We build greenhouses for seedling nurseries and equip them. We want an overhead irrigation boom that travels along a bay and waters the benches unattended.

1. We need 200 a year, at a middle price. The maker is a sheet-metal and welding shop. This quantity won't pay for press tools or injection moulds.
2. The bay is 6.4 m wide in the clear. Trusses stand every 2 m, with their undersides 3.5 m above the floor. Everything that travels hangs from them by our M8 bolts, and the floor stays free. In working order the moving machine may weigh 170 kg.
3. The standard set needs at least 7.5 m of travel. With more track, the same machine must serve houses up to 100 m long.
4. Our erectors hold parallel lines to 8 mm, no better.
5. Speed is adjustable from 4 to 15 m/min. The machine stops by itself at both ends.
6. It waters the full width. Left and right benches can be watered separately, with three spray rates that are changed by hand without tools. Nothing may drip on the seedlings after shut-off.
7. The house supplies water at 4 to 6 bar, 32 L/min at most.
8. The machine carries 30 kg of liquid feed concentrate and doses it at 0.2 to 2 per cent.
9. Spray height is set by hand over at least 250 mm, with the nozzles down to 1.0 m above the floor.
10. If the boom catches on something, anywhere along its length, the machine stops by itself, nothing bends, and it restarts only by hand.
11. Power is 230 V single phase. The air is warm and wet, with fertiliser in it. Someone on the floor must be able to lock the power off.

## Design

**A 6 m boom under a roof**

The bay decides the boom. Two pipes of 3 m meet at a solid coupling, so each half can have its own valve. With end plugs the boom is 6.15 m across, about 125 mm clear at each side. Eighteen nozzles at 350 mm cover it.

A single rail would be cheapest. But one full half and one empty half put 4.6 kg at 1.5 m off balance, 68 N m, and only the machine's own swing would resist that. Two rails 660 mm apart take it as 103 N more on one side. I choose two tubes of 42 x 3 mm in galvanised steel, hung at every truss. I allow 600 N for the worst wheel, since 170 kg on four is 417 N each. At mid-span that gives 600 x 2000 / 4 = 300 N m, or 90 MPa in S235. The hangers' heads have slots that take up 7.5 mm either way in the trusses' pitch.

The erectors' 8 mm rules out four grooved wheels, which would force the rails into line. Only the left wheels are grooved. The right ones are plain, 44 mm wide, and the right rail may lie 10 mm off to either side. The price is that the left wheels alone take any yaw. Four keepers, 1.5 mm under the rails, stop them from climbing off.

Two posts of 30 x 30 x 2.5 mm reach down from a crossbeam to the pipe. Without stays the pipe would overhang the post clamp by 2.55 m and sag about 27 mm. With stays at 2.45 m from the middle, the span between supports sags 1 mm, for 27 N/m of pipe, water and holders.

For height, a motor would be idle nearly always. Each post is clamped to the crossbeam's end by two M8 U-bolts, and a pin through the post rests on the beam while they are slack. Ten holes at 30 mm give the settings. At the top setting the posts still pass 47 mm under the trusses.

**Pulling it along wet rails**

An endless rope with its motor on the gable keeps the 230 V off the carriage. In a 100 m house, though, 245 N on a 3 mm wire rope stretches it about 60 mm, so the boom would start and stop with a jerk. I put the motor on board.

That 245 N is my estimate for the long house: about 35 hose trolleys at 5 N, and 70 N for the carriage. A 0.25 kW four-pole motor gives 1.74 N m. Through a 25:1 worm at 0.72 efficiency that is 31 N m, far more than the frame should ever feel. A slip hub on the output shaft is therefore set to 12 N m. With 0.96 for the chains and a wheel radius of 40 mm it passes 290 N, and about 335 N as it breaks away.

I expect wet rails to hold the loaded machine to about 700 N. Empty, that falls to about 500 N, and one axle has roughly half of it. This leaves no reserve over 245 N, so a second chain drives the rear axle too. At 50 Hz the wheels run 13.8 m/min, so an inverter covers 4 to 15 m/min between 14.5 and 55 Hz. It also makes three phases from the single-phase supply. There is no brake: on level rails the worm and the inverter's ramp stop the carriage.

At each end a cam trips a roller switch about 100 mm before the carriage meets the rubber buffers.

**When the boom catches**

At the middle of the boom the slip hub is enough. With the boom at its lowest, each post gets 168 N at 1.57 m, which is 126 MPa in S355. A sensor counts sprocket teeth, and when the pulses cease the controller cuts drive and water.

At the tip it isn't enough. The near post would take 290 x (0.5 + 3033/900) = 1,120 N, and it yields at about 480 N. A stiffer frame would only pass the damage on, and a weaker hub would stall in the long house. So the two stays of each half end on a rocker. A boom that is held back lengthens one stay's path and shortens the other's. The rocker turns, and its cam presses a switch. Both switches lie in series with the emergency stop, so a broken lead also stops the machine. I estimate 60 mm of movement at the tip before the switch opens, and at most 85 N there.

The posts also twist the crossbeam. It is a 120 x 76 mm channel in 2.5 mm stainless, open at the back for the pipework. At 335 N on the middle of the boom each end gets up to 270 N m. The open section alone would see some 480 MPa in shear, leaving aside what its ends hold back. A 40 x 40 x 3 mm tube welded inside each end takes it at 33 MPa. When the boom catches right at a post, that end gets twice as much: a 1.5 mm wall would see 121 MPa there, this one sees 66.

**Water and feed**

An electric dosing pump would need a flow signal and calibration. A water-driven injector follows the flow by itself, so I buy one for 0.2 to 2 per cent. It draws from a 30 L drum in a cradle behind the beam. A regulator on the gable sets 3.5 bar. On the carriage a check valve, a ball valve and a 150 mesh filter come before the injector. Two solenoid valves that close without power feed the halves.

The nozzle holders are bought: triple turrets with a diaphragm drip stop. The largest tips take 18 x 1.6 = 28.8 L/min at 3 bar.

Hose and cord hang from trolleys on the right rail, over saddles of 135 mm radius. Two clips on the crossbeam take the tow, so the pipework doesn't.

**Keeping 230 V dry**

A lockable main switch and a 30 mA breaker sit on the gable wall, so the travelling cord is protected too. Contactor, inverter and 24 V supply stand in a gasketed case inside the drive box. A sealed case would trap the inverter's heat, so a small fan draws in outside air through a filter. Its mat can be changed from outside. On the posts and the boom there is at most 24 V.

**Making and fitting it**

At 200 a year nearly everything is laser-cut and folded, or sawn tube drilled in jigs. Stainless 304 serves the carriage, box and beam; rails, hangers and posts are hot-dip galvanised, after any welding. Bolts that are pulled up hard through square tubes get sleeves, so that they can't crush the walls. The wheel treads are cured on their hubs in compression moulds.

The track goes up first. Trolleys and carriage roll on from the open end, then the end stops go on. The beam with its water group is bolted under the carriage, then come cradle, posts, spray line and stays. For service, the drive box has a front cover that stays hooked when undone, and a hatch at the back for the drive chain. All four water units have unions.

**Check against the brief**

- Volume and tooling: met, with no press tools or injection moulds of our own. Price: not costed; the parts list is still to be priced.
- Bay: met, 6.15 m in 6.4 m, with the floor free. Your M8 bolts: met. A hanger carries up to 840 N, 56 mm off its middle, so the worst of its four bolts gets about 650 N; even class 4.6 holds 8 kN.
- Moving mass: I estimate 86 to 107 kg dry. With 30 kg of feed and 10 kg of water that makes 147 kg at most. Water in the hanging hose adds 5 x 3.9 m x 0.49 kg/m = 9.6 kg, so about 157 kg against 170 kg. That is too close for an estimate; to be weighed, with hose, cord and trolleys.
- Travel: met, 8.48 m between the buffers and about 8.3 m between the end switches.
- 100 m houses: the pull is met on paper, 290 N against 245 N, and is to be tested. About 35 parked trolleys of 250 mm take up nearly 9 m. The end stop then has to go on the hangers 10 m before the last ones, and the boom halts about 11 m short of the gable. That misses the brief, and I see no cheap cure, so it is a question for you below. The longer hose also lowers the pressure at the nozzles; that is to be tested.
- Track 8 mm out: met for the wheels, up to 10 mm. The end stops' plates have fixed holes, so the hangers there must be slid along the truss to fit them.
- Speed: met by the gearing. The motor's heat at 14.5 Hz is to be tested. End stops: met if the ramp from 15 m/min takes at most 2 x 0.1 / 0.25 = 0.8 s; it is to be set so and tried.
- Full width: the last nozzles stand 0.2 m from the bay's sides; how evenly they water there is to be tested. Separate halves, three rates, no tools: met. Drip stop: bought, to be tested.
- Water: met, 28.8 L/min at 3 bar against 32; even the regulator's full 3.5 bar would give 31.1. With the largest tips I expect only about 2.2 bar at the nozzles.
- Feed: met by the drum and the injector's range, though the suction strainer leaves about 4 L in the drum. It must hang lower to dose the rest.
- Height: met, 300 mm. One tip of each turret stands on a 50 mm extension and works from 0.93 to 1.23 m above the floor. The other two work 50 mm higher, from 0.98 m, so they only just reach 1.0 m. The lowest 30 mm has no pin hole; there the boom sits on its stop.
- Catching: missed right at a post, elsewhere to be tested. A rigid obstacle right at a post, at full speed, brings the crossbeam to about its proof stress. There is no margin there. The slip hub's 335 N alone puts 66 MPa on the tube inside that end of the beam. The blow comes on top of that, and the whole beam is to be worked out for it, as is the post, which yields at about 480 N. Restart only by hand: open. A freed snag switch closes again, so the controller must wait for the start button; its program isn't in the model yet.
- Power and lock-off: met, with the handle 1.36 m above the floor. Resistance to wet and fertiliser: to be tested. The fan draws that air over the 230 V parts, and a mat can't stop damp. A closed case with the inverter's heat sink outside has to be worked out before release.

Two more points stay open. With the boom raised, the gathered hose loops hang lower than the nozzles, about 1 m above the floor. Over tall plants they would drag, so they must become shorter, on more trolleys. In a 100 m house that adds to the pull and to the 11 m lost at the gable. And the control box rises with the boom, so its emergency stop is 2.1 to 2.4 m up, a long reach. A second stop button, in series with the first, therefore sits on the left post 0.3 m above the pipe, where it is 1.4 to 1.7 m up. The left snag switch's lead runs through its case, and one core goes over its contact. Start button and speed knob are still 2.0 to 2.3 m up; the box must move down the post.

The model that follows has no beam and posts worked out for the blow at a post yet, and no machine should be released before that is done. One question for you: in a 100 m house, can the benches end about 11 m short of the gable where the water comes in?

design.py (build123d, millimetres) builds the pieces and their assembly, and ends with product, the parts list, where each made piece names the folder of its shop programs. Its other words: bodies: what moves as one, the first standing still; joins: how the copies of a body hold; joints: a tree, each at 0 in the pose drawn; holds_by: the pair that keeps a setting, or hand, or load; loose: taken away before the rest moves; stops: copies that meet at the end of a range; couples: gears, screws, belts and cables; followers: pushed along until they touch; cables: drawn only; order: each copy with the way it comes from, and how far; show: about six seconds of the product at work; stands: false if it is held, hung or bolted down; mounted: what a wall, door or bench holds; carries: the load of its use; yearly: how many are made in a year; spec: the ratings, loads, sizes and flows of such a product; drives: what moves each axis; tools: tool points with their payload; unit: two parts of one bought reducer or screw. Part 1 of 6:

FILE: design.py
"""Self-propelled greenhouse irrigation boom on two overhead rails. x runs along the spray pipe, y along the rails."""
import math

from build123d import *


# ---- Fasteners
PITCH = {3: 0.5, 4: 0.7, 5: 0.8, 6: 1, 8: 1.25, 10: 1.5}
CLEAR = {3: 3.4, 4: 4.5, 5: 5.5, 6: 6.6, 8: 9, 10: 11}
FLANGED = {4: (7, 4.6, 10), 5: (8, 5.4, 11.8), 6: (10, 6.6, 14.2), 8: (13, 8.1, 18), 10: (15, 9.2, 22)}  # DIN 6921: flats, height, flange
CLINCH = {4: (5.4, 7.9, 2), 6: (8.7, 11, 4)}  # self-clinching nuts: hole, body, height
SLEEVE, SLEEVE_WALL, SLEEVE_PLAY = {6: 10, 8: 12, 10: 14}, 1.5, 0.5  # keep bolts from crushing the tubes
STANDOFF_D, STANDOFF_L = 4.2, 10
RIVET_HOLE = 3.2
KEY_W, KEY_L, KEY_SUNK, KEY_HUB = 6, 25, 3.5, 2.8  # DIN 6885 A
CLIP_T, CLIP_SLOT, CLIP_SUNK = 1.2, 1.3, 0.5  # DIN 471
GLAND_HOLE, BUTTON_HOLE = 16.3, 22.3  # M16 cable gland; IEC 60947 panel hole
G34, G12, G34_PITCH = 26.44, 20.955, 1.814  # G3/4 and G1/2 pipe threads
G14, G14_PITCH = 13.16, 1.337  # G1/4 pipe thread
GRIP_BAND, GRIP_LINING, GRIP_LEGS, GRIP_SCREW = 15, 2.8, 2.2, 10  # DIN 3016 rubber-lined clips; the screw stands this far off the bundle
JACK_W, JACK_H, JACK_T, JACK_Z, JACK_L = 24, 16, 4, 8, 30  # lugs and M6 screws that tension the chains
PLUG_FINS, FIN_T = (-12, -8, -4), 0.8  # the tube plugs' fins
LEAD = 1  # lead-in chamfers

# ---- The machine hangs from the trusses; z = 0 is the level of the spray tips
TURRET_Z, TIP_REACH, EXTENSION = -68, 54, 50
PIPE_Z = TIP_REACH + EXTENSION - TURRET_Z

# ---- Track: two stock lengths a side and a short end; a longer house takes more lengths
GAUGE, RAIL_Z = 660, PIPE_Z + 1850
RAIL_D, RAIL_WALL = 42, 3
RAIL_X = GAUGE / 2
RAIL_L, RAIL_START = 6000, -3500
HANGER_PITCH, RAIL_END_HOLE = 2000, 100
RAIL_SEATS = [RAIL_END_HOLE + k * HANGER_PITCH for k in range(RAIL_L // HANGER_PITCH)]
STATIONS = [RAIL_START + RAIL_END_HOLE + k * HANGER_PITCH for k in range(2 * len(RAIL_SEATS) + 1)]
SPLICE_D, SPLICE_WALL, SPLICE_L = 35, 4, 300
HANGER, HANGER_WALL, HANGER_R, HANGER_TAIL = 30, 2, 4, 22
HANGER_H = 520  # lets the raised posts pass under the trusses
HEAD_L, HEAD_W, HEAD_T, HEAD_BOLTS, HEAD_SLOT = 110, 80, 6, (54, 72), 24
STUB_D, STUB_HOLE, STUB_OUT = 20, 20.2, 20  # keeps the hanger clear of the wheels
SEAT_D, SEAT_HOLE, SEAT_TAP = 14, 14.5, 18  # the stub's pin, which goes through both walls of the rail
HANGER_X = RAIL_X + RAIL_D / 2 + STUB_OUT + HANGER / 2
STOP_W, STOP_T, STOP_FOOT, STOP_TOP, STOP_WINDOW, STOP_CLAMPS = 2 * (HANGER_X + HANGER), 4, 68, 228, (380, 70), (115, 205)
STOP_BAR_L = 2 * (HANGER_X - HANGER)
BUFFER_D, BUFFER_H, BUFFER_X = 40, 30, 150
CAM_L, CAM_W, CAM_T, CAM_FOOT, CAM_RAMP, CAM_RISE = 450, 60, 6, 55, 60, 34
CAM_X, CAM_Z, CAM_BOLT_UP, CAM_BOLTS = 265, RAIL_Z + 143, 38, (-15, 15)

# ---- Festoon
SUPPLY_D, SUPPLY_BORE, CORD_D = 32, 25, 9
LOOP_L = 3900  # hose from saddle to saddle: gathered, a loop still ends above the spray tips
TROLLEYS = {900: 0.965, 1400: 0.925, 2700: 0.755, 4700: 0.465, 6700: 0.175}  # place on the rail: share of the carriage's travel
TROLLEY_L, TROLLEY_H, TROLLEY_T, TROLLEY_IN, TROLLEY_BUMPER, TROLLEY_STEM, TROLLEY_WINDOW = 250, 104, 3, 36, 18, 50, (150, 56)
BOW_DROP, BOW_OUT, BOW_W, BOW_T, BOW_CROWN, BOW_R, BOW_WRAP, BOW_TAIL = 270, 5, 90, 2, 100, 135, 45, 10  # the hose's saddle
BOW_LANES = {SUPPLY_D: -5, CORD_D: 22}  # where hose and cord lie on it
EYE_H, EYE_RIM = 56, 14
ANCHOR_W, ANCHOR_TOP, ANCHOR_CLAMPS, ANCHOR_EARTH = 60, 115, (30, 100), -70
ROLLER_D, ROLLER_RIM, ROLLER_W, ROLLER_BOSS, ROLLER_BORE, ROLLER_Y, ROLLER_PLAY = 30, 36, 27, 18, 10.2, 100, 0.5
ROLLER_Z, ROLLER_GAP = (RAIL_D + ROLLER_D) / 2, 1
ROLLERS = [(side * ROLLER_Y, z) for z in (ROLLER_Z, -ROLLER_Z - ROLLER_GAP) for side in (-1, 1)]
WALL_Y, REGULATOR_AT, MAINS_X, MAINS_ZS = STATIONS[-1] + 250, (690, 450), 950, (400, 620)  # supplies on the gable, in reach from the floor

# ---- Carriage
WHEEL_D, WHEEL_RIM, GROOVE_R, TREAD_W, HUB_D, HUB_W = 80, 98, 22, 44, 66, 48
AXLE_D, AXLE_L = 20, 716
AXLE_Z = RAIL_Z + (RAIL_D + WHEEL_D) / 2
BLOCK_L, BLOCK_H, BLOCK_BOLTS, BLOCK_FOOT = 127, 33.3, 95, 14  # pillow block UCP204
TUBE, TUBE_WALL, TUBE_R = 40, 1.5, 4
FRAME_TOP = AXLE_Z - BLOCK_H
FRAME_UNDER = FRAME_TOP - TUBE
BAR_Z = FRAME_TOP + TUBE / 2
FRONT, REAR, SIDE_X = -865, 555, 250
END_BAR_L, CROSS_BAR_L = 660, 2 * SIDE_X + TUBE
END_BARS, CROSS_BARS = (FRONT + TUBE / 2, REAR - TUBE / 2), (-450, -215)
CHAIN_PITCH, CHAIN_ROLLER, TEETH = 12.7, 8.51, 15  # ISO 606 08B-1
CHAIN_R = CHAIN_PITCH / 2 / math.sin(math.pi / TEETH)
AXLE_LINKS, DRIVE_LINKS, DRIVE_SLOPE = 204, 72, 48
WHEELBASE, DRIVE_CENTRES = [(links - TEETH) * CHAIN_PITCH / 2 for links in (AXLE_LINKS, DRIVE_LINKS)]
FRONT_AXLE = FRONT + 110
AXLES = (FRONT_AXLE, FRONT_AXLE + WHEELBASE)
BLOCK_HOLES = [y + side * BLOCK_BOLTS / 2 for y in AXLES for side in (-1, 1)]
AXLE_CHAIN_X, DRIVE_CHAIN_X = -294, -150
TOOTH_W, SPROCKET_OD, SPROCKET_HUB, SPROCKET_L = 7.2, 66.2, 45, 28
SPROCKET_MID = (SPROCKET_L - TOOTH_W) / 2
AXLE_KEYS = (-RAIL_X, RAIL_X, AXLE_CHAIN_X + SPROCKET_MID, DRIVE_CHAIN_X + SPROCKET_MID)
SLIP_D, SLIP_ENDS, SLIP_SCREW = 45, (-18.4, 14.6), 10.3  # friction slip hub size 0, from its sprocket's middle
AXLE_GROOVES = (-RAIL_X + HUB_W / 2, RAIL_X - HUB_W / 2 - CLIP_SLOT,
                -RAIL_X - HUB_W / 2 - CLIP_SLOT, RAIL_X + HUB_W / 2)  # inner pair, outer pair
KEEPER_L, KEEPER_T, KEEPER_GAP, KEEPER_CRANK, KEEPER_REACH = 130, 3, 1.5, (27, 48), 92
GUARD_L, GUARD_W, GUARD_T, GUARD_LAP, GUARD_FLOOR, GUARD_TOP = WHEELBASE + 96, 37.5, 1, 20, -7, 75  # from the side member's top edge
GUARD_STUDS, STUD_HOLE, NOTCH_W, NOTCH_Y, NOTCH_Z = (-330, 170), 8, 10, 290, 10
STRIP_L, STRIP_W, STRIP_T, STRIP_EDGE, STRIP_SINK = WHEELBASE - 100, 32, 3, 3, 9.2  # the chain's wear strip
STRIP_SCREWS = [(-9, sum(AXLES) / 2 + (k - 1.5) * 340) for k in range(4)]
HOOD_W, HOOD_L, HOOD_FOOT, HOOD_SLOT, HOOD_AXLE = 84, 136, 22, 26, -25
HOOD_STUD, TONGUE_W, TONGUE_H = HOOD_L / 2 + 13, 22, 20
LEAD_D, CLIP_YS, CLIP_Z, CLIP_OFF = 5, (130, -160), FRAME_TOP - 12, 5
CORD_TAB, CORD_AT = (44, 60), (SIDE_X - TUBE / 2 - 22, 200, FRAME_UNDER - 18)
SWITCH_BACK, SWITCH_Z, SWITCH_PIVOT, SWITCH_SCREWS = 250, RAIL_Z + 65, 57, 20  # EN 50047 limit switch
LEVER_L, LEVER_LEAN = 35, 20
LUG_W, LUG_H, LUG_T, LUG_LAP = 40, 90, 3, 25  # the switches' plates
SENSOR_D, SENSOR_BACK, SENSOR_GAP = 12, 75, 1

# ---- Drive
MOTOR_X, WORM_CENTRES, REDUCER_FOOT, REDUCER_FLANGE, REDUCER_W = -65, 40, 50, 70, 78  # size 40 worm reducer
REDUCER_BOLTS, REDUCER_SOLE = (60, 70), 6.5
MOTOR_FLANGE, MOTOR_SPIGOT, MOTOR_PCD, MOTOR_SHAFT = 105, 70, 85, 14  # IEC 71 B14
OUT_Y = FRONT_AXLE + DRIVE_CENTRES * math.cos(math.radians(DRIVE_SLOPE))
OUT_Z = AXLE_Z - DRIVE_CENTRES * math.sin(math.radians(DRIVE_SLOPE))
OUT_D, OUT_COLLAR, OUT_FIT = 18, 25, 0.02
OUT_SHOULDER = DRIVE_CHAIN_X - MOTOR_X + SLIP_ENDS[1]
OUT_ENDS = (DRIVE_CHAIN_X - MOTOR_X + SLIP_ENDS[0] - 2, REDUCER_W / 2 + 5)
OUT_KEYS = ((0, OUT_D), (DRIVE_CHAIN_X - MOTOR_X + sum(SLIP_ENDS) / 2, AXLE_D))
SLED_L, SLED_W, SLED_T, SLED_BOLTS, SLED_SLOT, SINK_D = 130, 100, 6, (100, 62), 22, 13.6  # the reducer's plate
SLED_TONGUE = 76  # overhangs the bed, with the jack lug under it
BED_L, BED_W, BED_H, BED_T, BED_FOOT = 370, 104, 21, 3, 18
BED_TOP = OUT_Z - REDUCER_FOOT - SLED_T

# ---- Drive box
BOX_W, BOX_D, BOX_T, BOX_FLANGE, BOX_BOLT_X = 392, 440, 1.5, 30, 180
BOX_FLOOR = BED_TOP - BED_H - BOX_T
BOX_H = FRAME_TOP - BOX_T - BOX_FLOOR
BOX_BACK = FRONT + BOX_D
BOX_BOLTS = [(side * BOX_BOLT_X, y - FRONT) for side in (-1, 1) for y in (END_BARS[0], CROSS_BARS[0])]
SILL_H, SILL_RETURN, ROOF_LIP = 32, 14, 40
DRAIN_D, DRAIN_AT = 10, (-65, 235)
CHAIN_WAY, CHAIN_WAY_Y = (32, 110), FRONT_AXLE - FRONT + 30  # in the roof, under the hood
HATCH, HATCH_AT, HATCH_LAP, HATCH_SCREWS = 190, (-85, 155), 12, 202  # behind the drive chain
VENT, VENT_PITCH = (120, 6), 16
COVER_LIFT, COVER_WRAP, COVER_GAP = 8, 34, 0.4
COVER_H = BOX_H - SILL_H - COVER_LIFT - 1
HOOK_AT, HOOK_PIN, HOOK_SLOT = (18, COVER_H - 35), 6, 7.5  # the cover hangs on a pin at each side
LATCH_X, LATCH_RIVETS, CATCH_RIVETS, CATCH_DROP, LATCH_T = 132, (66, 76), 12, 17, 1.5
BAIL_DROP, BAIL_OUT = 9.5, 6
LOCK_D, LOCK_FLATS, LOCK_Z = 19, 16, BOX_H - SILL_H - 58  # standard cam lock hole
ACCESS_D = 16  # in the roof, for a socket over each bolt of the reducer's plate
BOX_EARTH_AT = (90, 110)

# ---- Gasketed, fan-cooled case for the 230 V gear, right of the motor; places in it are measured from the middle of its back
GEAR_W, GEAR_H, GEAR_D, GEAR_T = 170, 230, 125, 1.2
GEAR_X, GEAR_Y, GEAR_Z = 105, -562, BOX_FLOOR + SILL_H + 5 + GEAR_H / 2
RIM_W, RIM_T, RIM_EAR, GEAR_SEAL_T, GEAR_SEAL_SHUT, GEAR_LID_T = 8, 3, 16, 3, 2, 2
GEAR_LID_SCREWS = (GEAR_W - RIM_EAR, GEAR_H - RIM_EAR)
STAND_W, STAND_H, STAND_T, STAND_FOOT, STAND_EARTH = 160, 60, 2, 50, 38  # the plate that it stands on
GEAR_SCREWS = [(-48, 36), (48, 36)]
GEAR_GLANDS, GEAR_GLAND_UP, MOTOR_GLAND = (60, 30, 0, -30, -60), 95, (66, 22)
GLAND_XS, GLAND_Z = [GEAR_X + x for x in GEAR_GLANDS], GEAR_Z + GEAR_GLAND_UP
DIN_X, DIN_UPS, DIN_L, DIN_SCREWS = 36, (40, -52), 76, 48  # EN 60715 rail, 35 x 7.5
TERMINALS_H, MODULE_H, SUPPLY_X, CONTACTOR_X = 50, 90, 18, 57
INVERTER_AT, INVERTER_H, INVERTER_SCREWS = (-42, -22), 118, [(-24, -66), (24, 66)]
EARTH_AT = (-45, 66)
FAN, FAN_T, FAN_BORE, FAN_SCREWS = 60, 15, 57, 50  # standard 60 mm fan
AIR_FILTER, AIR_FILTER_T, AIR_FILTER_SEAT, AIR_FILTER_PLAY = 64, 7, 3, 3
AIR_IN_UP, AIR_OUT_UP, AIR_DEPTH = 24, 66, 91  # air enters through the right wall and leaves through the left, over the inverter
AIR_PORTS = {1: (GEAR_W / 2, AIR_IN_UP, AIR_DEPTH), -1: (-GEAR_W / 2, AIR_OUT_UP, AIR_DEPTH)}
DIN_STUDS = [(DIN_X + side * DIN_SCREWS / 2, up) for up in DIN_UPS for side in (-1, 1)]
INVERTER_STUDS = [(INVERTER_AT[0] + x, INVERTER_AT[1] + y) for x, y in INVERTER_SCREWS]
SLED_NUTS = [(MOTOR_X + i * SLED_BOLTS[0] / 2, j * SLED_BOLTS[1] / 2) for i in (-1, 1) for j in (-1, 1)]
BED_NUTS = SLED_NUTS + [(GEAR_X + x, GEAR_Y + y - OUT_Y) for x, y in GEAR_SCREWS]

# ---- Crossbeam and cradle
POST_X, POST, POST_WALL, POST_R, POST_L = 450, 30, 2.5, 5, 2020
BEAM_L, BEAM_H, BEAM_T, BEAM_TOP, BEAM_FRONT, BEAM_BACK = 2 * POST_X - POST, 120, 2.5, RAIL_Z - 205, -38, 38
BEAM_UNDER = BEAM_TOP - BEAM_H
CLAMP_EDGE = 18
CLAMP_ZS = (BEAM_UNDER + CLAMP_EDGE, BEAM_TOP - CLAMP_EDGE)
U_ROD, CLAMP_ROD = 6, 8  # the thicker U-bolts clamp the posts to the beam
SQUARE_U, CLAMP_U = [POST + d + 0.4 for d in (U_ROD, CLAMP_ROD)]
DROP_H, DROP_T, DROP_L, DROP_FLANGE = FRAME_UNDER - BEAM_TOP, 4, 220, 44  # the beam's hangers
DROP_TOP_BOLTS, DROP_TIP = (-85, 85), TUBE / 2 - 2
DROP_WEB = DROP_TIP - DROP_FLANGE + DROP_T / 2
RIB_T, RIB_SNIP = 4, 4
RIB_XS = (SIDE_X + DROP_WEB, (BEAM_L - RIB_T) / 2)
RIB_FLANGE, RIB_BOLT = 28, (18, BEAM_H - 30)  # of the ribs under the hangers
BEAM_TUBE_L, BEAM_TUBE_WALL, BEAM_TUBE_PLAY, BEAM_TUBE_VENT = RIB_XS[1] - RIB_XS[0] - RIB_T, 3, 0.6, 5
UPRIGHT, UPRIGHT_WALL, UPRIGHT_R, UPRIGHT_X = 25, 1.5, 3, 140
CRADLE_Y = 185  # behind the posts, so that the spray pipe can rise past the tray
GUSSET_T, GUSSET_TIP, UPRIGHT_BOLTS = 5, (-42, 60), (-28, 46)  # heights from the beam's underside
TRAY_Z, TRAY_D, TRAY_H, TRAY_T, TRAY_NOTCH, TRAY_BOLTS = PIPE_Z + 192, 260, 50, 2, (22, 36), (19, 38)
TRAY_W = 2 * (UPRIGHT_X + TRAY_T) + UPRIGHT
UPRIGHT_FOOT = TRAY_Z + 3 * TRAY_T
UPRIGHT_L = BEAM_UNDER + GUSSET_TIP[1] - UPRIGHT_FOOT
UPRIGHT_HOLES = [TRAY_Z + z - UPRIGHT_FOOT for z in TRAY_BOLTS] + [BEAM_UNDER + z - UPRIGHT_FOOT for z in UPRIGHT_BOLTS]
JUG_D, JUG_H, JUG_NECK, CAP_D, CAP_H = 250, 770, 158, 172, 48
JUG_Z, JUG_RIBS, COCK_AT = TRAY_Z + TRAY_T, (165, 240), (0, -124, 62)
CAP_HOLES = [(-10, 0), (-40, 45)]
BAND_Z, BAND_H, BAND_T, BAND_R, BAND_WRAP = PIPE_Z + 725, 85, 1.5, JUG_D / 2 + 0.5, 78

# ---- Water group, behind the beam
PVC_D, PVC_WALL, SOCKET_D, SOCKET_L = 25, 2, 33, 19  # ISO 727 cement sockets
NIPPLE_L, LINK_L, SPAN_L, RUN_L, STRETCH_L = 52, 98, 153, 146, 212
UNION_D, UNION_PITCH, UNION_THREAD, UNION_FLOOR = 41.91, 2.309, 12, 3  # G1 1/4 unions on valves, filter and injector
ELBOW_SEAT, UNIT_SEAT, INJECTOR_SEAT = 14, 47, 60  # from a fitting's middle to its socket's floor
ARM, ARM_WALL, ARM_R, ARM_X, ARM_FROM, ARM_L, ARM_BOLTS = 20, 1.5, 3, 180, -28, 328, (-15, 24)
LINE_Z = BEAM_TOP - BEAM_T - ARM - PVC_D / 2
LINE_STEP = NIPPLE_L + 2 * ELBOW_SEAT
MID_Y = CRADLE_Y
BACK_Y, INNER_Y = MID_Y + LINE_STEP, MID_Y - LINE_STEP
BULK_Y, BULK_THREAD, BULK_NUT = BEAM_FRONT + BEAM_T, 26.5, 8  # the fitting in the beam's web
BULK_SEAT = INNER_Y - ELBOW_SEAT - LINK_L - BULK_Y
TEE_DROOP, TEE_ARM, TEE_BOSS, BRANCH_D = 30, 60, 32, 31
TEE_Y = BEAM_FRONT - BULK_NUT - 2 - TEE_BOSS
FILTER_X = -INJECTOR_SEAT - SPAN_L - UNIT_SEAT
TURN_X = FILTER_X - UNIT_SEAT - NIPPLE_L - ELBOW_SEAT
TAP_X = TURN_X + ELBOW_SEAT + STRETCH_L + UNIT_SEAT
CHECK_X = TAP_X + UNIT_SEAT + NIPPLE_L + UNIT_SEAT
INLET_X = CHECK_X + UNIT_SEAT + RUN_L + ELBOW_SEAT
RETURN_X = INJECTOR_SEAT + NIPPLE_L + ELBOW_SEAT
INLET_L, INJECTOR_DROP, STROKE = 44, 440, 30
HOLD_X, HOLD_T, HOLD_H, HOLD_FACE, HOLD_BOLTS, HOLD_Z = -35, 3, 44, 46, 32, 63  # the injector's bracket and bosses
TOW_T, TOW_ZS = 5, (-45, -85)  # the supply hose's bracket; heights from the beam's underside
TOW_X = INLET_X + SUPPLY_D / 2 + GRIP_LINING
SMALL_U = PVC_D + U_ROD
ARM_HOLES = [y + side * SMALL_U / 2 for y in (MID_Y, BACK_Y) for side in (-1, 1)]

# ---- Boom
PIPE_D, PIPE_WALL = 48, 2
PIPE_L, NOZZLES = 3000, 9  # each half, for a bay of 6.4 m
NOZZLE_PITCH, NOZZLE_HOLE = 350, 10
NOZZLE_XS = [(k + 0.5) * NOZZLE_PITCH for k in range(NOZZLES)]
FEED_X, FEED_HOLE, SADDLE_H = 1750, 19, 50
WAIST_D, WAIST_L, COLLAR_D, COLLAR_T = 46, 50, 66, 8
PIPE_START = WAIST_L / 2 + COLLAR_T
PIPE_END = PIPE_START + PIPE_L
SPIGOT_D, SPIGOT_L, PLUG_L, PLUG_HEAD, PLUG_HEAD_D, PIPE_SCREW = 43.7, 70, 45, 15, 50, 16
PIPE_SCREWS = (PIPE_START + PIPE_SCREW, PIPE_END - PIPE_SCREW)
SEAL_GROOVE_D, SEAL_GROOVE_W, SEAL_BACK, SPIGOT_LEAD, SPIGOT_TAP = 38.9, 4, 10, 2, 16  # O-ring 38 x 3, squeezed by 15 %
MOUTH_D, MOUTH_L, MOUTH_RAMP, MOUTH_FIT = 45.2, 23, 20, 0.2  # the O-ring passes the screw holes without touching them
MOUTH_END = MOUTH_L + (MOUTH_D / 2 - PIPE_D / 2 + PIPE_WALL) / math.tan(math.radians(MOUTH_RAMP))
NECK_D = MOUTH_D - MOUTH_FIT
PLUG_TAP, FLUSH_BORE, FLUSH_TAP, FLUSH_DRILL, WASHER_T, WASHER_SHUT = 10.5, 10, 13, (19, 17), 2, 1.6
FOOT_L, FOOT_W, FOOT_T, FOOT_U = 66, 78, 4, 32
ROUND_U = PIPE_D + U_ROD
POST_FOOT = PIPE_Z + PIPE_D / 2 + FOOT_T
LIFT = (-30, 270)
SPREADER_Z = BEAM_TOP + U_ROD / 2 - LIFT[0]
STOP_BOLT_Z = BEAM_UNDER - FLANGED[6][2] / 2 - LIFT[1]
PIN_D, PIN_HOLE, PIN_GRIP, PIN_PITCH, PIN_PULL = 6, 6.3, 50, 30, 70  # a pin through each post rests on the beam
PIN_Z = BEAM_TOP + PIN_D / 2
PIN_HOLES = [PIN_Z - lift - POST_FOOT for lift in range(0, LIFT[1] + 1, PIN_PITCH)]
SPREADER_L, SPREADER_H, SPREADER_W, SPREADER_T, SPREADER_TAB, TAB_HOLE = 620, 30, 25, 3, 42, 28
STAY_X, STAY_YAW, STAY_DIP, TURNBUCKLE_L = 2450, 9, 40, 170
STAY_PLATE_L, STAY_TAB_W, STAY_LUG, FORK_W, FORK_L, FORK_PLAY, FORK_SPLAY = 50, 40, 24, 9, 60, 0.6, 6
SNAG_W, SNAG_DEEP, SNAG_BELOW, SNAG_ABOVE, SNAG_AXIS = 31, 30, 55, 12, 12.5  # EN 50047 switch, measured from its screws and its back
SNAG_FREE, SNAG_STROKE, SNAG_PIN, SNAG_ROLLER = 31, 6, 8, 11  # its roller plunger
SNAG_AT, SNAG_ENTRY, SNAG_THREAD = 88, 16, 12  # its screws' place up the anchor's tab; its M16 cable entry
ROCKER_ARM, ROCKER_W, ROCKER_T, ROCKER_SWEEP, ROCKER_SWING = 60, 20, 4, 75, 35
ROCKER_CAM, ROCKER_SECTOR, ROCKER_LIFT, ROCKER_RAMP = 50, 45, 4.5, 30
PIVOT_D, PIVOT_FOOT, PIVOT_FIT, PIVOT_PLAY, PIVOT_LEAD = 10, 18, 0.2, 0.4, 0.3
PIVOT_SHOULDER = SNAG_AXIS - ROCKER_T / 2
PIVOT_H = PIVOT_SHOULDER + ROCKER_T + PIVOT_PLAY
PIVOT_AT = SNAG_AT + SNAG_FREE + ROCKER_CAM - ROCKER_LIFT
LEAD_TIE_XS = (1660, 2100, 2370)
VALVE_X, VALVE_Y, VALVE_Z, VALVE_L, VALVE_SCREWS = 32, 38, PIPE_Z + 930, 90, 40
VALVE_PLATE_L, VALVE_PLATE_H, VALVE_PLATE_T = 52, 64, 3
TAIL_HEX, ELBOW_RISE, ELBOW_REACH, HOSE_END = 9, 20, 45, 46
HOSE_D, HOSE_BORE, HOSE_BACK, HOSE_UP, TIE_XS = 28, 19, 30, 50, (665, 1145)
SUCTION_D, SUCTION_BORE = 12, 8
TURRET_Y, EAR_Y = -62, 37
PORT_D, PORT_FROM, PORT_TO = 17, 21, 34  # the turret's bayonet stubs, from its axis

# ---- Control box
CASE_W, CASE_H, CASE_D, CASE_T, CASE_Z, CASE_BOLTS = 220, 300, 84, 1.2, PIPE_Z + 976, 250
CASE_X = -POST_X - POST / 2
LOW_W, LOW_H, LOW_D, LOW_T, LOW_Z, LOW_BOLTS, LOW_GLAND = 72, 80, 56, 2.5, PIPE_Z + 300, 40, (-18, 35)  # the lower stop button's case
POST_HOLES = [z - POST_FOOT for z in (STOP_BOLT_Z, CASE_Z - CASE_BOLTS / 2, CASE_Z + CASE_BOLTS / 2, LOW_Z - LOW_BOLTS / 2, LOW_Z + LOW_BOLTS / 2)]
LID_D, LID_GAP, LID_SCREW_IN, LID_SCREWS = 23, 0.4, 10, 150
GASKET_W, GASKET_T, GASKET_SHUT = 9, 6, 4
LID_FACE = CASE_D + GASKET_SHUT + CASE_T
CASE_GLANDS, CASE_GLAND_OUT = (-70, -35, 0, 35, 70), 36  # the last two are for the snag switches
BOARD_W, BOARD_H, BOARD_T, BOARD_SCREWS = 140, 100, 1.6, (130, 90)
SOCKETS = {"J1": (-35, -40), "J2": (20, -40), "J3": (45, -40), "J4": (-48, 40), "J5": (-20, 40), "J6": (40, 40), "J8": (58, -24), "J9": (61, 0)}
BUTTONS = {"Emergency stop": (0, -10), "Mode selector": (-60, -85), "Start button": (0, -85), "Speed knob": (60, -85)}
BUTTON_DEPTH, BUTTON_TERMINALS, SOCKET_PITCH = 42, (9, 6), 3.81
DISPLAY_AT, DISPLAY_CUT = (0, 90), (86, 42)

X, Y, Z = Vector(1, 0, 0), Vector(0, 1, 0), Vector(0, 0, 1)
SIDES = (-1, 1)
CUT = Mode.SUBTRACT


# ======== Features that many pieces share
def rod(d, a, b, mode=Mode.ADD):
    """A cylinder from point a to point b."""
    a, b = Vector(a), Vector(b)
    with Locations(Plane((a + b) / 2, z_dir=b - a)):
        Cylinder(d / 2, (b - a).length, mode=mode)


def disc(d, z0, z1, mode=Mode.ADD):
    """A cylinder on the z axis."""
    rod(d, (0, 0, z0), (0, 0, z1), mode)


def block(xs, ys, zs, mode=Mode.ADD):
    """A box between two values on each axis; a single number is a width about zero."""
    spans = [s if isinstance(s, tuple) else (-s / 2, s / 2) for s in (xs, ys, zs)]
    with Locations(tuple((a + b) / 2 for a, b in spans)):
        Box(*(abs(b - a) for a, b in spans), mode=mode)


def drill(d, points, along, length):
    """Holes of that length, centred on the points."""
    with Locations(*[Plane(p, z_dir=along) for p in points]):
        Cylinder(d / 2, length, mode=CUT)


def hexagon(flats, z0, z1, mode=Mode.ADD):
    with BuildSketch(Plane.XY.offset(z0)) as outline:
        RegularPolygon(flats / 2, 6, major_radius=False)
    extrude(outline.sketch, amount=z1 - z0, mode=mode)


def pad(w, h, r, z0, z1, at=(0, 0), mode=Mode.ADD):
    """A rectangle with round corners, extruded along z."""
    with BuildSketch(Plane((*at, z0))) as outline:
        RectangleRounded(w, h, r)
    extrude(outline.sketch, amount=z1 - z0, mode=mode)


def spun(*corners, mode=Mode.ADD):
    """A polygon of (radius, z), revolved about z."""
    with BuildSketch(Plane.XZ) as half:
        with BuildLine():
            Polyline(*corners, close=True)
        make_face()
    revolve(half.sketch.faces(), Axis.Z, mode=mode)


def folded(plane, t, width, *corners, radius=None):
    """Sheet along a middle line through the corners, centred on the plane; inside radii of one thickness, 1.5 in plate."""
    with BuildSketch(plane) as section:
        with BuildLine(mode=Mode.PRIVATE) as middle:
            FilletPolyline(*corners, radius=radius or (1.5 if t < 6 else 2) * t)
        beside = lambda curve, u, side: curve @ u + (curve % u).cross(Z) * side * t / 2
        with BuildLine():
            for edge in middle.edges():
                for side in SIDES:
                    if edge.geom_type == GeomType.LINE:
                        Line(beside(edge, 0, side), beside(edge, 1, side))
                    else:
                        ThreePointArc(*[beside(edge, u, side) for u in (0, 0.5, 1)])
            for end in (0, 1):
                Line(*[beside(middle.wire(), end, side) for side in SIDES])
        make_face()
    extrude(section.sketch, amount=width / 2, both=True)


def pan(w, d, h, t):
    """A floor on z = 0 with four walls folded up; outside sizes."""
    for plane, span, width in ((Plane.XZ, w, d), (Plane.YZ, d, w)):
        u = (span - t) / 2
        folded(plane, t, width - 4 * t, (-u, h), (-u, t / 2), (u, t / 2), (u, h))


def square_tube(size, wall, r, z0, z1):
    pad(size, size, r, z0, z1)
    pad(size - 2 * wall, size - 2 * wall, r - wall, z0, z1, mode=CUT)


def sleeved_holes(size, d, heights, way=X):
    """Bolt holes across a tube on the z axis; on that side they are opened out for a sleeve."""
    drill(CLEAR[d], [z * Z for z in heights], way, 2 * size)
    drill(SLEEVE[d] + SLEEVE_PLAY, [z * Z + way * size / 2 for z in heights], way, size)


def keyseat(z, d):
    """A closed DIN 6885 keyseat on the +x side of a shaft along z."""
    with BuildSketch(Plane((d / 2 - KEY_SUNK, 0, z), x_dir=Z, z_dir=X)) as slot:
        SlotOverall(KEY_L, KEY_W)
    extrude(slot.sketch, amount=KEY_W, mode=CUT)


def groove(d, z, width):
    spun((d / 2, z), (d, z), (d, z + width), (d / 2, z + width), mode=CUT)


def swept(path, d, bore=0):
    """Rod or hose along a path."""
    with BuildSketch(Plane(path @ 0, z_dir=path % 0)) as section:
        Circle(d / 2)
        if bore:
            Circle(bore / 2, mode=CUT)
    sweep(section.sketch, path)


def grid(dx, dy, z=0, at=(0, 0)):
    return [(at[0] + i * dx / 2, at[1] + j * dy / 2, z) for i in SIDES for j in SIDES]


def polar(length, angle):
    return length * math.cos(math.radians(angle)), length * math.sin(math.radians(angle))


# ======== Track
def rail_tube(length, seats):
    disc(RAIL_D, 0, length)
    disc(RAIL_D - 2 * RAIL_WALL, 0, length, CUT)
    drill(SEAT_HOLE, [(0, 0, z) for z in seats], X, 2 * RAIL_D)


def make_rail():
    with BuildPart() as rail:
        rail_tube(RAIL_L, RAIL_SEATS)
        drill(CLEAR[10], [(0, 0, RAIL_L - RAIL_END_HOLE)], X, 2 * RAIL_D)
    return rail.part


def make_rail_end():
    """Carries the track on to the last truss."""
    with BuildPart() as end:
        rail_tube(2 * RAIL_END_HOLE, RAIL_SEATS[:1])
    return end.part


def make_rail_splice():
    with BuildPart() as splice:
        Cylinder(SPLICE_D / 2, SPLICE_L)
        chamfer(splice.edges().filter_by(GeomType.CIRCLE), LEAD)
        Hole(SPLICE_D / 2 - SPLICE_WALL)
        for d, side in zip((CLEAR[10], SEAT_HOLE), SIDES):
            drill(d, [(0, 0, side * RAIL_END_HOLE)], X, 2 * SPLICE_D)
    return splice.part


def make_rail_hanger():
    with BuildPart() as hanger:
        square_tube(HANGER, HANGER_WALL, HANGER_R, -HANGER_TAIL, HANGER_H - HEAD_T)
        drill(STUB_HOLE, [(0, 0, 0)], X, 2 * HANGER)
    return hanger.part


def make_hanger_head():
    """Clamped under a truss by the house's own bolts; it slides along the truss to the gauge, and its slots take up the trusses' pitch."""
    with BuildPart() as head:
        with BuildSketch():
            RectangleRounded(HEAD_W, HEAD_L, 8)
            with GridLocations(*HEAD_BOLTS, 2, 2):
                SlotOverall(HEAD_SLOT, CLEAR[8], rotation=90, mode=CUT)
            Circle(HANGER / 5, mode=CUT)  # vents the tube in the zinc bath
        extrude(amount=HEAD_T)
    return head.part


def make_hanger_stub():
    """Welded through both walls of the hanger. The rail lies on its pin; the bolt in the pin's end only keeps it there, and can't crush it."""
    with BuildPart() as stub:
        disc(SEAT_D, -RAIL_D, 0)
        chamfer(stub.edges().sort_by(Axis.Z)[0], LEAD / 2)
        disc(STUB_D, 0, STUB_OUT + HANGER)
        disc(8, -RAIL_D, SEAT_TAP - RAIL_D, CUT)  # M8
    return stub.part


STOP_FACE = HANGER / 2 + STOP_T


def make_stop_plate():
    """The carriage pushes it against a pair of hangers; the trolleys pass under its right end."""
    y, top, buffer = STOP_FACE - STOP_T / 2, STOP_TOP - STOP_T / 2, BAR_Z - RAIL_Z
    with BuildPart() as plate:
        folded(Plane.YZ, STOP_T, STOP_BAR_L, (-HANGER / 2, top), (y, top), (y, STOP_FOOT))
        block(STOP_W, (HANGER / 2, STOP_FACE), (STOP_FOOT, STOP_TOP - 2.5 * STOP_T))
        block(2 * (BUFFER_X + BUFFER_D), (HANGER / 2, STOP_FACE), (buffer - 0.6 * BUFFER_D, STOP_FOOT))
        with BuildSketch(Plane.XZ.offset(-y)), Locations((0, sum(STOP_CLAMPS) / 2)):
            RectangleRounded(*STOP_WINDOW, 20)
        extrude(amount=STOP_T, both=True, mode=CUT)
        drill(CLEAR[6], [(i * HANGER_X + j * SQUARE_U / 2, y, z) for i in SIDES for j in SIDES for z in STOP_CLAMPS], Y, 2 * STOP_T)
        drill(CLEAR[8], [(side * BUFFER_X, y, buffer) for side in SIDES], Y, 2 * STOP_T)
        drill(CLEAR[8], [(x - CAM_X, y, CAM_Z + CAM_BOLT_UP - RAIL_Z) for x in CAM_BOLTS], Y, 2 * STOP_T)
    return plate.part


def make_stop_bar():
    with BuildPart() as bar:
        square_tube(HANGER, HANGER_WALL, HANGER_R, -STOP_BAR_L / 2, STOP_BAR_L / 2)
    return bar.part


def make_cam_plate():
    """Its underside, on z = 0, turns the switch's lever by 50 degrees; the switch opens about 100 mm before the buffers."""
    mid = CAM_T / 2
    with BuildPart() as cam:
        folded(Plane.YZ, CAM_T, CAM_W, (mid, CAM_FOOT), (mid, mid), (CAM_L - CAM_RAMP, mid), (CAM_L, mid + CAM_RISE))
        drill(CLEAR[8], [(x, 0, CAM_BOLT_UP) for x in CAM_BOLTS], Y, 3 * CAM_T)
    return cam.part


def hose_eye(plane, stem):
    """A stem from the rail's level down to the window that the saddle is welded in."""
    with BuildSketch(plane) as eye:
        with Locations((0, -BOW_DROP / 2)):
            Rectangle(stem, BOW_DROP)
        with Locations((0, EYE_H / 2 - BOW_DROP - BOW_T)):
            RectangleRounded(BOW_W + 2 * EYE_RIM, EYE_H + 2 * EYE_RIM, EYE_RIM)
            Rectangle(BOW_W + 0.4, EYE_H, mode=CUT)
    extrude(eye.sketch, amount=TROLLEY_T / 2, both=True)


TROLLEY_X = -TROLLEY_IN - TROLLEY_T / 2


def make_trolley_plate():
    """Runs inside the rail, clear of the hangers, on two rollers above it and two below; its folded ends push the next trolley."""
    end, plane = (TROLLEY_L - TROLLEY_T) / 2, Plane.YZ.offset(TROLLEY_X)
    with BuildPart() as plate:
        folded(Plane.XY, TROLLEY_T, TROLLEY_H, (TROLLEY_X - TROLLEY_BUMPER, -end), (TROLLEY_X, -end), (TROLLEY_X, end), (TROLLEY_X - TROLLEY_BUMPER, end))
        hose_eye(plane, TROLLEY_STEM)
        with BuildSketch(plane):
            RectangleRounded(*TROLLEY_WINDOW, 12)
        extrude(amount=TROLLEY_T, both=True, mode=CUT)
        drill(8.2, [(TROLLEY_X, y, z) for y, z in ROLLERS], X, 2 * TROLLEY_T)
    return plate.part


def grip_screw(bundle):
    """From the axis of a hose or cord to the screw of its clip."""
    return bundle / 2 + GRIP_SCREW


def make_hose_saddle():
    """Hose and cord are clipped on its crown, on z = 0, and leave over its wings at a radius that can't kink them."""
    lead = BOW_R * math.tan(math.radians(BOW_WRAP / 2))
    knee, (out, down), mid = BOW_CROWN / 2 + lead, polar(lead + BOW_TAIL, BOW_WRAP), -BOW_T / 2
    with BuildPart() as saddle:
        folded(Plane.XZ, BOW_T, BOW_W, (-knee - out, mid - down), (-knee, mid), (knee, mid), (knee + out, mid - down), radius=BOW_R)
        drill(CLEAR[6], [(0, y + side * grip_screw(d), 0) for side, (d, y) in zip(SIDES, BOW_LANES.items())], Z, 3 * BOW_T)
    return saddle.part


def make_trolley_roller():
    with BuildPart() as roller:
        Cylinder(ROLLER_RIM / 2, ROLLER_W)
        disc(ROLLER_BOSS, 0, TROLLEY_IN - ROLLER_PLAY)
        Torus(ROLLER_D / 2 + GROOVE_R, GROOVE_R, mode=CUT)
        Hole(ROLLER_BORE / 2)
    return roller.part


def make_hose_anchor():
    with BuildPart() as anchor:
        pad(ANCHOR_W, 2 * ANCHOR_TOP, 8, 0, TROLLEY_T)
        hose_eye(Plane.XY.offset(TROLLEY_T / 2), ANCHOR_W)
        drill(CLEAR[6], [(side * SQUARE_U / 2, y, 0) for side in SIDES for y in ANCHOR_CLAMPS], Z, 3 * TROLLEY_T)
        drill(4, [(0, ANCHOR_EARTH, 0)], Z, 3 * TROLLEY_T)  # clinch stud M4
    return anchor.part


# ======== Carriage
def make_side_member():
    with BuildPart() as member:
        square_tube(TUBE, TUBE_WALL, TUBE_R, FRONT, REAR)
        sleeved_holes(TUBE, 10, BLOCK_HOLES, -X)
        sleeved_holes(TUBE, 8, DROP_TOP_BOLTS)
    return member.part


def make_sleeve(d, length):
    with BuildPart() as sleeve:
        disc(d, -length, 0)
        Hole(d / 2 - SLEEVE_WALL)
    return sleeve.part


def frame_bar(length):
    with BuildPart() as bar:
        square_tube(TUBE, TUBE_WALL, TUBE_R, -length / 2, length / 2)
        sleeved_holes(TUBE, 6, (-BOX_BOLT_X, BOX_BOLT_X))
    return bar.part


def make_end_bar():
    return frame_bar(END_BAR_L)


def make_cross_bar():
    return frame_bar(CROSS_BAR_L)


def make_chain_guard():
    """Floor and outer wall round the long chain; the wheels close its ends."""
    t = GUARD_T
    floor, wall = GUARD_FLOOR - t / 2, t / 2 - GUARD_W
    with BuildPart() as guard:
        folded(Plane.XZ.offset(-sum(AXLES) / 2), t, GUARD_L, (-t / 2, floor - GUARD_LAP), (-t / 2, floor), (wall, floor), (wall, GUARD_TOP))
        with BuildSketch(Plane.YZ.offset(wall)):
            for side, y in zip(SIDES, AXLES):
                with Locations((y, BLOCK_H)):
                    Circle(WHEEL_RIM / 2 + 5)
                with Locations((y + side * WHEEL_D / 2, BLOCK_H)):
                    Rectangle(2 * WHEEL_D, 2 * WHEEL_D)
        extrude(amount=3 * t, both=True, mode=CUT)
        with BuildSketch(Plane.XY.offset(floor)), Locations(*STRIP_SCREWS):  # slots let the wear strip grow with heat
            SlotOverall(10, CLEAR[4], rotation=90)
        extrude(amount=t, both=True, mode=CUT)
    return guard.part


def make_wear_strip():
    """Lies on the guard's floor and carries the slack of the chain's lower run."""
    with BuildPart() as strip:
        pad(STRIP_W, STRIP_L, 4, GUARD_FLOOR, GUARD_FLOOR + STRIP_T, (-STRIP_EDGE - STRIP_W / 2, sum(AXLES) / 2))
        with Locations(*[(*at, GUARD_FLOOR + STRIP_T) for at in STRIP_SCREWS]):
            CounterSinkHole(CLEAR[4] / 2, STRIP_SINK / 2, counter_sink_angle=90)  # ISO 10642
    return strip.part


def make_chain_cover():
    """Top, ends and inner wall round the long chain; it lifts off two studs."""
    t, middle = GUARD_T, sum(AXLES) / 2
    wall, top, edge, end = -1.5 * t, GUARD_TOP - t / 2, 3 * t - GUARD_W, (GUARD_L - t) / 2
    with BuildPart() as cover:
        folded(Plane.XZ.offset(-middle), t, GUARD_L - 4 * t, (edge, top), (wall, top), (wall, 3 * t))
        folded(Plane.YZ.offset((edge - 3 * t) / 2), t, -edge - 3 * t,
               (middle - end, GUARD_FLOOR + t), (middle - end, top), (middle + end, top), (middle + end, GUARD_FLOOR + t))
        for y in GUARD_STUDS:
            folded(Plane.XZ.offset(-y), t, TUBE, (wall, TUBE / 2), (wall, t / 2), (TUBE - 8, t / 2))
        drill(STUD_HOLE, [(TUBE / 2, y, 0) for y in GUARD_STUDS], Z, 3 * t)
        drill(NOTCH_W, [(wall, NOTCH_Y, NOTCH_Z)], X, 2 * t)
        notches = [(y, SPROCKET_HUB + 6, BLOCK_H) for y in AXLES] + [(NOTCH_Y, LEAD_D + 0.5, NOTCH_Z), (AXLES[1] - SENSOR_BACK - JACK_T / 2, JACK_T + 6, BLOCK_H + 14)]
        with BuildSketch(Plane.YZ.offset(wall)):
            for y, width, height in notches:
                with Locations((y, 0)):
                    SlotCenterToCenter(2 * height, width, rotation=90)
        extrude(amount=t, both=True, mode=CUT)
    return cover.part


def make_chain_hood():
    """Stands on the drive box's roof, over the short chain."""
    t = GUARD_T
    x, y, top, toe = (HOOD_W - t) / 2, (HOOD_L - t) / 2, GUARD_TOP - t / 2, HOOD_L / 2 + HOOD_FOOT
    with BuildPart() as hood:
        folded(Plane.XZ, t, HOOD_L - 4 * t, (-x, t), (-x, top), (x, top), (x, t))
        folded(Plane.YZ, t, HOOD_W - 4 * t, (-toe, t / 2), (-y, t / 2), (-y, top), (y, top), (y, t / 2), (toe, t / 2))
        drill(STUD_HOLE, [(0, side * HOOD_STUD, 0) for side in SIDES], Z, 3 * t)
        with BuildSketch(Plane.YZ), Locations((HOOD_AXLE, 0)):
            SlotCenterToCenter(2 * BLOCK_H, HOOD_SLOT, rotation=90)
        extrude(amount=HOOD_W, both=True, mode=CUT)
    return hood.part


def make_hood_tongue():
    """Closes the hood's slot under the axle."""
    with BuildPart() as tongue:
        block(TONGUE_W, (0, TONGUE_H), BOX_T)
    return tongue.part


def make_cord_tab():
    with BuildPart() as tab:
        pad(*CORD_TAB, 2, -TROLLEY_T, 0, (0, 8))
        Hole(GLAND_HOLE / 2)
    return tab.part


def make_switch_plate():
    foot = FRAME_TOP - LUG_LAP - SWITCH_Z
    with BuildPart() as plate:
        pad(LUG_W, LUG_H, 4, -LUG_T, 0, (0, foot + LUG_H / 2))
        with GridLocations(SWITCH_SCREWS, 0, 2, 1):
            Hole(CLEAR[4] / 2)
    return plate.part

def make_jack_lug():
    """Stands on z = 0, its face on y = 0."""
    with BuildPart() as lug:
        block(JACK_W, (-JACK_T, 0), (0, JACK_H))
        drill(6, [(0, 0, JACK_Z)], Y, 3 * JACK_T)  # M6
    return lug.part


def make_sensor_bracket():
    """The left side member's jack lug, with an arm that holds the sensor between the chain's runs."""
    t, out = JACK_T, AXLE_CHAIN_X + SIDE_X
    with BuildPart() as bracket:
        block(JACK_W, (-t, 0), (0, BLOCK_H + 14))
        block((out - 10.5, 0), (-t, 0), (BLOCK_H - 14, BLOCK_H + 14))
        drill(SENSOR_D + 0.5, [(out, 0, BLOCK_H)], Y, 3 * t)
        drill(6, [(0, 0, JACK_Z)], Y, 3 * t)  # M6
    return bracket.part


def make_keeper():
    high, low = -KEEPER_T / 2, RAIL_Z - RAIL_D / 2 - KEEPER_GAP - FRAME_UNDER - KEEPER_T / 2
    with BuildPart() as keeper:
        folded(Plane.XZ, KEEPER_T, KEEPER_L, (-TUBE / 2, high), (KEEPER_CRANK[0], high), (KEEPER_CRANK[1], low), (KEEPER_REACH, low))
        with GridLocations(0, BLOCK_BOLTS, 1, 2):
            Hole(CLEAR[10] / 2)
    return keeper.part


def make_axle():
    """Ground bar, h7, as the UCP204 inserts ask."""
    with BuildPart() as axle:
        Cylinder(AXLE_D / 2, AXLE_L)
        chamfer(axle.edges().filter_by(GeomType.CIRCLE), LEAD)
        for z in AXLE_GROOVES:
            groove(AXLE_D - 2 * CLIP_SUNK, z, CLIP_SLOT)
        for z in AXLE_KEYS:
            keyseat(z, AXLE_D)
    return axle.part


def make_wheel_hub():
    with BuildPart() as hub:
        Cylinder(HUB_D / 2, HUB_W)
        Hole(AXLE_D / 2)  # H7
        chamfer(hub.edges().filter_by(GeomType.CIRCLE), LEAD / 2)
        block((0, AXLE_D / 2 + KEY_HUB), KEY_W, HUB_W, CUT)
    return hub.part


def make_wheel_tread():
    # Nitrile rubber of 90 Shore A
    with BuildPart() as tread:
        Cylinder(WHEEL_RIM / 2, TREAD_W)
        Torus(WHEEL_D / 2 + GROOVE_R, GROOVE_R, mode=CUT)
        fillet(tread.edges().filter_by(lambda e: e.is_closed), 1)
        Hole(HUB_D / 2)
    return tread.part


def make_plain_tread():
    """Only the left rail guides; the right one may lie 10 mm either side of the gauge under these."""
    # Polyurethane of 92 Shore A
    with BuildPart() as tread:
        Cylinder(WHEEL_D / 2, TREAD_W)
        fillet(tread.edges().filter_by(GeomType.CIRCLE), 1)
        Hole(HUB_D / 2)
    return tread.part


def make_output_shaft():
    with BuildPart() as shaft:
        disc(AXLE_D - OUT_FIT, OUT_ENDS[0], OUT_SHOULDER)
        disc(OUT_COLLAR, OUT_SHOULDER, -REDUCER_W / 2)
        disc(OUT_D - OUT_FIT, -REDUCER_W / 2, OUT_ENDS[1])
        rims = shaft.edges().filter_by(GeomType.CIRCLE).sort_by(Axis.Z)
        chamfer([rims[0], rims[-1]], LEAD)
        groove(OUT_D - 2 * CLIP_SUNK, REDUCER_W / 2, CLIP_SLOT)
        for z, d in OUT_KEYS:
            keyseat(z, d)
    return shaft.part


def make_reducer_plate():
    """A screw in its lug pushes on the bed's rear wall, and so moves it back in its slots to tension the drive chain."""
    with BuildPart() as plate:
        with BuildSketch():
            RectangleRounded(SLED_L, SLED_W, 8)
            Rectangle(JACK_W + 8, SLED_TONGUE, align=(Align.CENTER, Align.MIN))
            with GridLocations(*SLED_BOLTS, 2, 2):
                SlotOverall(SLED_SLOT, CLEAR[6], rotation=90, mode=CUT)
        extrude(amount=SLED_T)
        with Locations(*[Plane(p, z_dir=-Z) for p in grid(*REDUCER_BOLTS)]):
            CounterSinkHole(CLEAR[6] / 2, SINK_D / 2, counter_sink_angle=90)  # ISO 10642
    return plate.part


# ======== Drive box: the origin of shell and roof is on the front face
def make_box_shell():
    t = BOX_T
    x, top = (BOX_W - t) / 2, BOX_H - t / 2
    lip, window = BOX_W / 2 - BOX_FLANGE, AIR_FILTER + 2 * AIR_FILTER_PLAY
    with BuildPart() as shell:
        folded(Plane.XZ.offset(-BOX_D / 2 - t), t, BOX_D - 2 * t, (-lip, top), (-x, top), (-x, t / 2), (x, t / 2), (x, top), (lip, top))
        folded(Plane.YZ, t, BOX_W - 4 * t, (SILL_RETURN, SILL_H - t / 2), (t / 2, SILL_H - t / 2), (t / 2, t / 2), (SILL_RETURN, t / 2))
        for side in SIDES:  # the sill's return stops short of the brake's punch
            block((side * (x - 2 * SILL_H), side * (x - t)), (0, SILL_RETURN), (SILL_H - 2 * t, SILL_H), CUT)
        drill(CLINCH[6][0], [(*at, top) for at in BOX_BOLTS], Z, 2 * t)
        drill(DRAIN_D, [(*DRAIN_AT, 0)], Z, 3 * t)
        with BuildSketch(Plane.YZ.offset(x)), Locations((GEAR_Y - AIR_DEPTH - FRONT, GEAR_Z + AIR_IN_UP - BOX_FLOOR)):
            RectangleRounded(window, window, 5)  # lets the gear case's inlet filter reach outside air
        extrude(amount=t, both=True, mode=CUT)
        drill(HOOK_PIN, [(side * x, HOOK_AT[0], SILL_H + HOOK_AT[1]) for side in SIDES], X, 3 * t)
        drill(RIVET_HOLE, [(i * LATCH_X + j * CATCH_RIVETS / 2, 0, SILL_H - CATCH_DROP) for i in SIDES for j in SIDES], Y, 3 * t)
    return shell.part


def make_box_back():
    with BuildPart() as back:
        with BuildSketch():
            with Locations((0, BOX_H / 2)):
                RectangleRounded(BOX_W, BOX_H, 2 * BOX_T)
            with Locations(*[(x, GLAND_Z - BOX_FLOOR) for x in GLAND_XS]):
                Circle(GLAND_HOLE / 2, mode=CUT)
            with Locations(BOX_EARTH_AT):
                Circle(4 / 2, mode=CUT)  # clinch stud M4
            with Locations((MOTOR_X, BED_TOP - JACK_Z - BOX_FLOOR)):
                Circle(8 / 2, mode=CUT)  # for a hex key to the drive chain's tension screw
            with Locations(HATCH_AT):
                RectangleRounded(HATCH, HATCH, 15, mode=CUT)
                with GridLocations(HATCH_SCREWS, HATCH_SCREWS, 2, 2):
                    Circle(CLINCH[4][0] / 2, mode=CUT)
        extrude(amount=BOX_T)
    return back.part


def make_box_hatch():
    """Opens the way to the drive chain and the slip hub; its vents serve the motor."""
    with BuildPart() as hatch:
        with BuildSketch():
            RectangleRounded(HATCH + 2 * HATCH_LAP, HATCH + 2 * HATCH_LAP, 6)
            with GridLocations(HATCH_SCREWS, HATCH_SCREWS, 2, 2):
                Circle(CLEAR[4] / 2, mode=CUT)
            with GridLocations(0, VENT_PITCH, 1, 8):
                SlotOverall(*VENT, mode=CUT)
        extrude(amount=BOX_T)
    return hatch.part


def make_box_roof():
    t = BOX_T
    with BuildPart() as roof:
        folded(Plane.YZ, t, BOX_W - 2 * BOX_FLANGE - 2, (1.5 * t, -ROOF_LIP), (1.5 * t, t / 2), (BOX_D, t / 2))
        block(BOX_W, (5 * t, BOX_D), (0, t))
        drill(CLEAR[6], [(*at, 0) for at in BOX_BOLTS], Z, 3 * t)
        drill(ACCESS_D, [(x, OUT_Y + y - FRONT, 0) for x, y in SLED_NUTS], Z, 3 * t)
        pad(*CHAIN_WAY, 6, 0, t, (DRIVE_CHAIN_X, CHAIN_WAY_Y), CUT)
    return roof.part


def make_box_cover():
    """Stands on the sill, drawn down by two latches and locked at the top. Undone, it stays hooked on two pins until it is lifted."""
    t = BOX_T
    x = BOX_W / 2 + COVER_GAP + t / 2
    with BuildPart() as cover:
        folded(Plane.XY.offset(COVER_H / 2 + t), t, COVER_H - 2 * t, (-x, COVER_WRAP), (-x, t / 2), (x, t / 2), (x, COVER_WRAP))
        folded(Plane.YZ, t, BOX_W - 4 * t, (SILL_RETURN, t / 2), (t / 2, t / 2), (t / 2, SILL_H))
        drill(RIVET_HOLE, [(side * LATCH_X, 0, z) for side in SIDES for z in LATCH_RIVETS], Y, 3 * t)
        with BuildSketch(Plane.XZ):
            with Locations((0, LOCK_Z)):
                Circle(LOCK_D / 2 + 0.15)
                Rectangle(LOCK_FLATS + 0.3, 2 * LOCK_D, mode=Mode.INTERSECT)
        extrude(amount=-t, mode=CUT)
        (y, z), low = HOOK_AT, HOOK_AT[1] - COVER_LIFT
        with BuildSketch(Plane.YZ):
            SlotCenterPoint((y, z - COVER_LIFT / 2), (y, z), HOOK_SLOT)
            SlotCenterPoint((COVER_WRAP, low), (y, low), HOOK_SLOT)
        extrude(amount=BOX_W, both=True, mode=CUT)
    return cover.part


def make_motor_bed():
    t = BED_T
    y, top = (BED_W - t) / 2, BED_H - t / 2
    toe = BED_W / 2 + BED_FOOT
    with BuildPart() as bed:
        folded(Plane.YZ, t, BED_L, (-toe, t / 2), (-y, t / 2), (-y, top), (y, top), (y, t / 2), (toe, t / 2))
        drill(CLINCH[6][0], [(*at, top) for at in BED_NUTS], Z, 2 * t)
    return bed.part


def make_gear_plate():
    """The gear case is spot welded to its upright; its foot is bolted on the motor bed."""
    t = STAND_T
    with BuildPart() as plate:
        folded(Plane.YZ, t, STAND_W, (STAND_FOOT, t / 2), (t / 2, t / 2), (t / 2, STAND_H))
        drill(CLEAR[6], [(*at, 0) for at in GEAR_SCREWS], Z, 3 * t)
        drill(4, [(0, 0, STAND_EARTH)], Y, 3 * t)  # clinch stud M4
    return plate.part
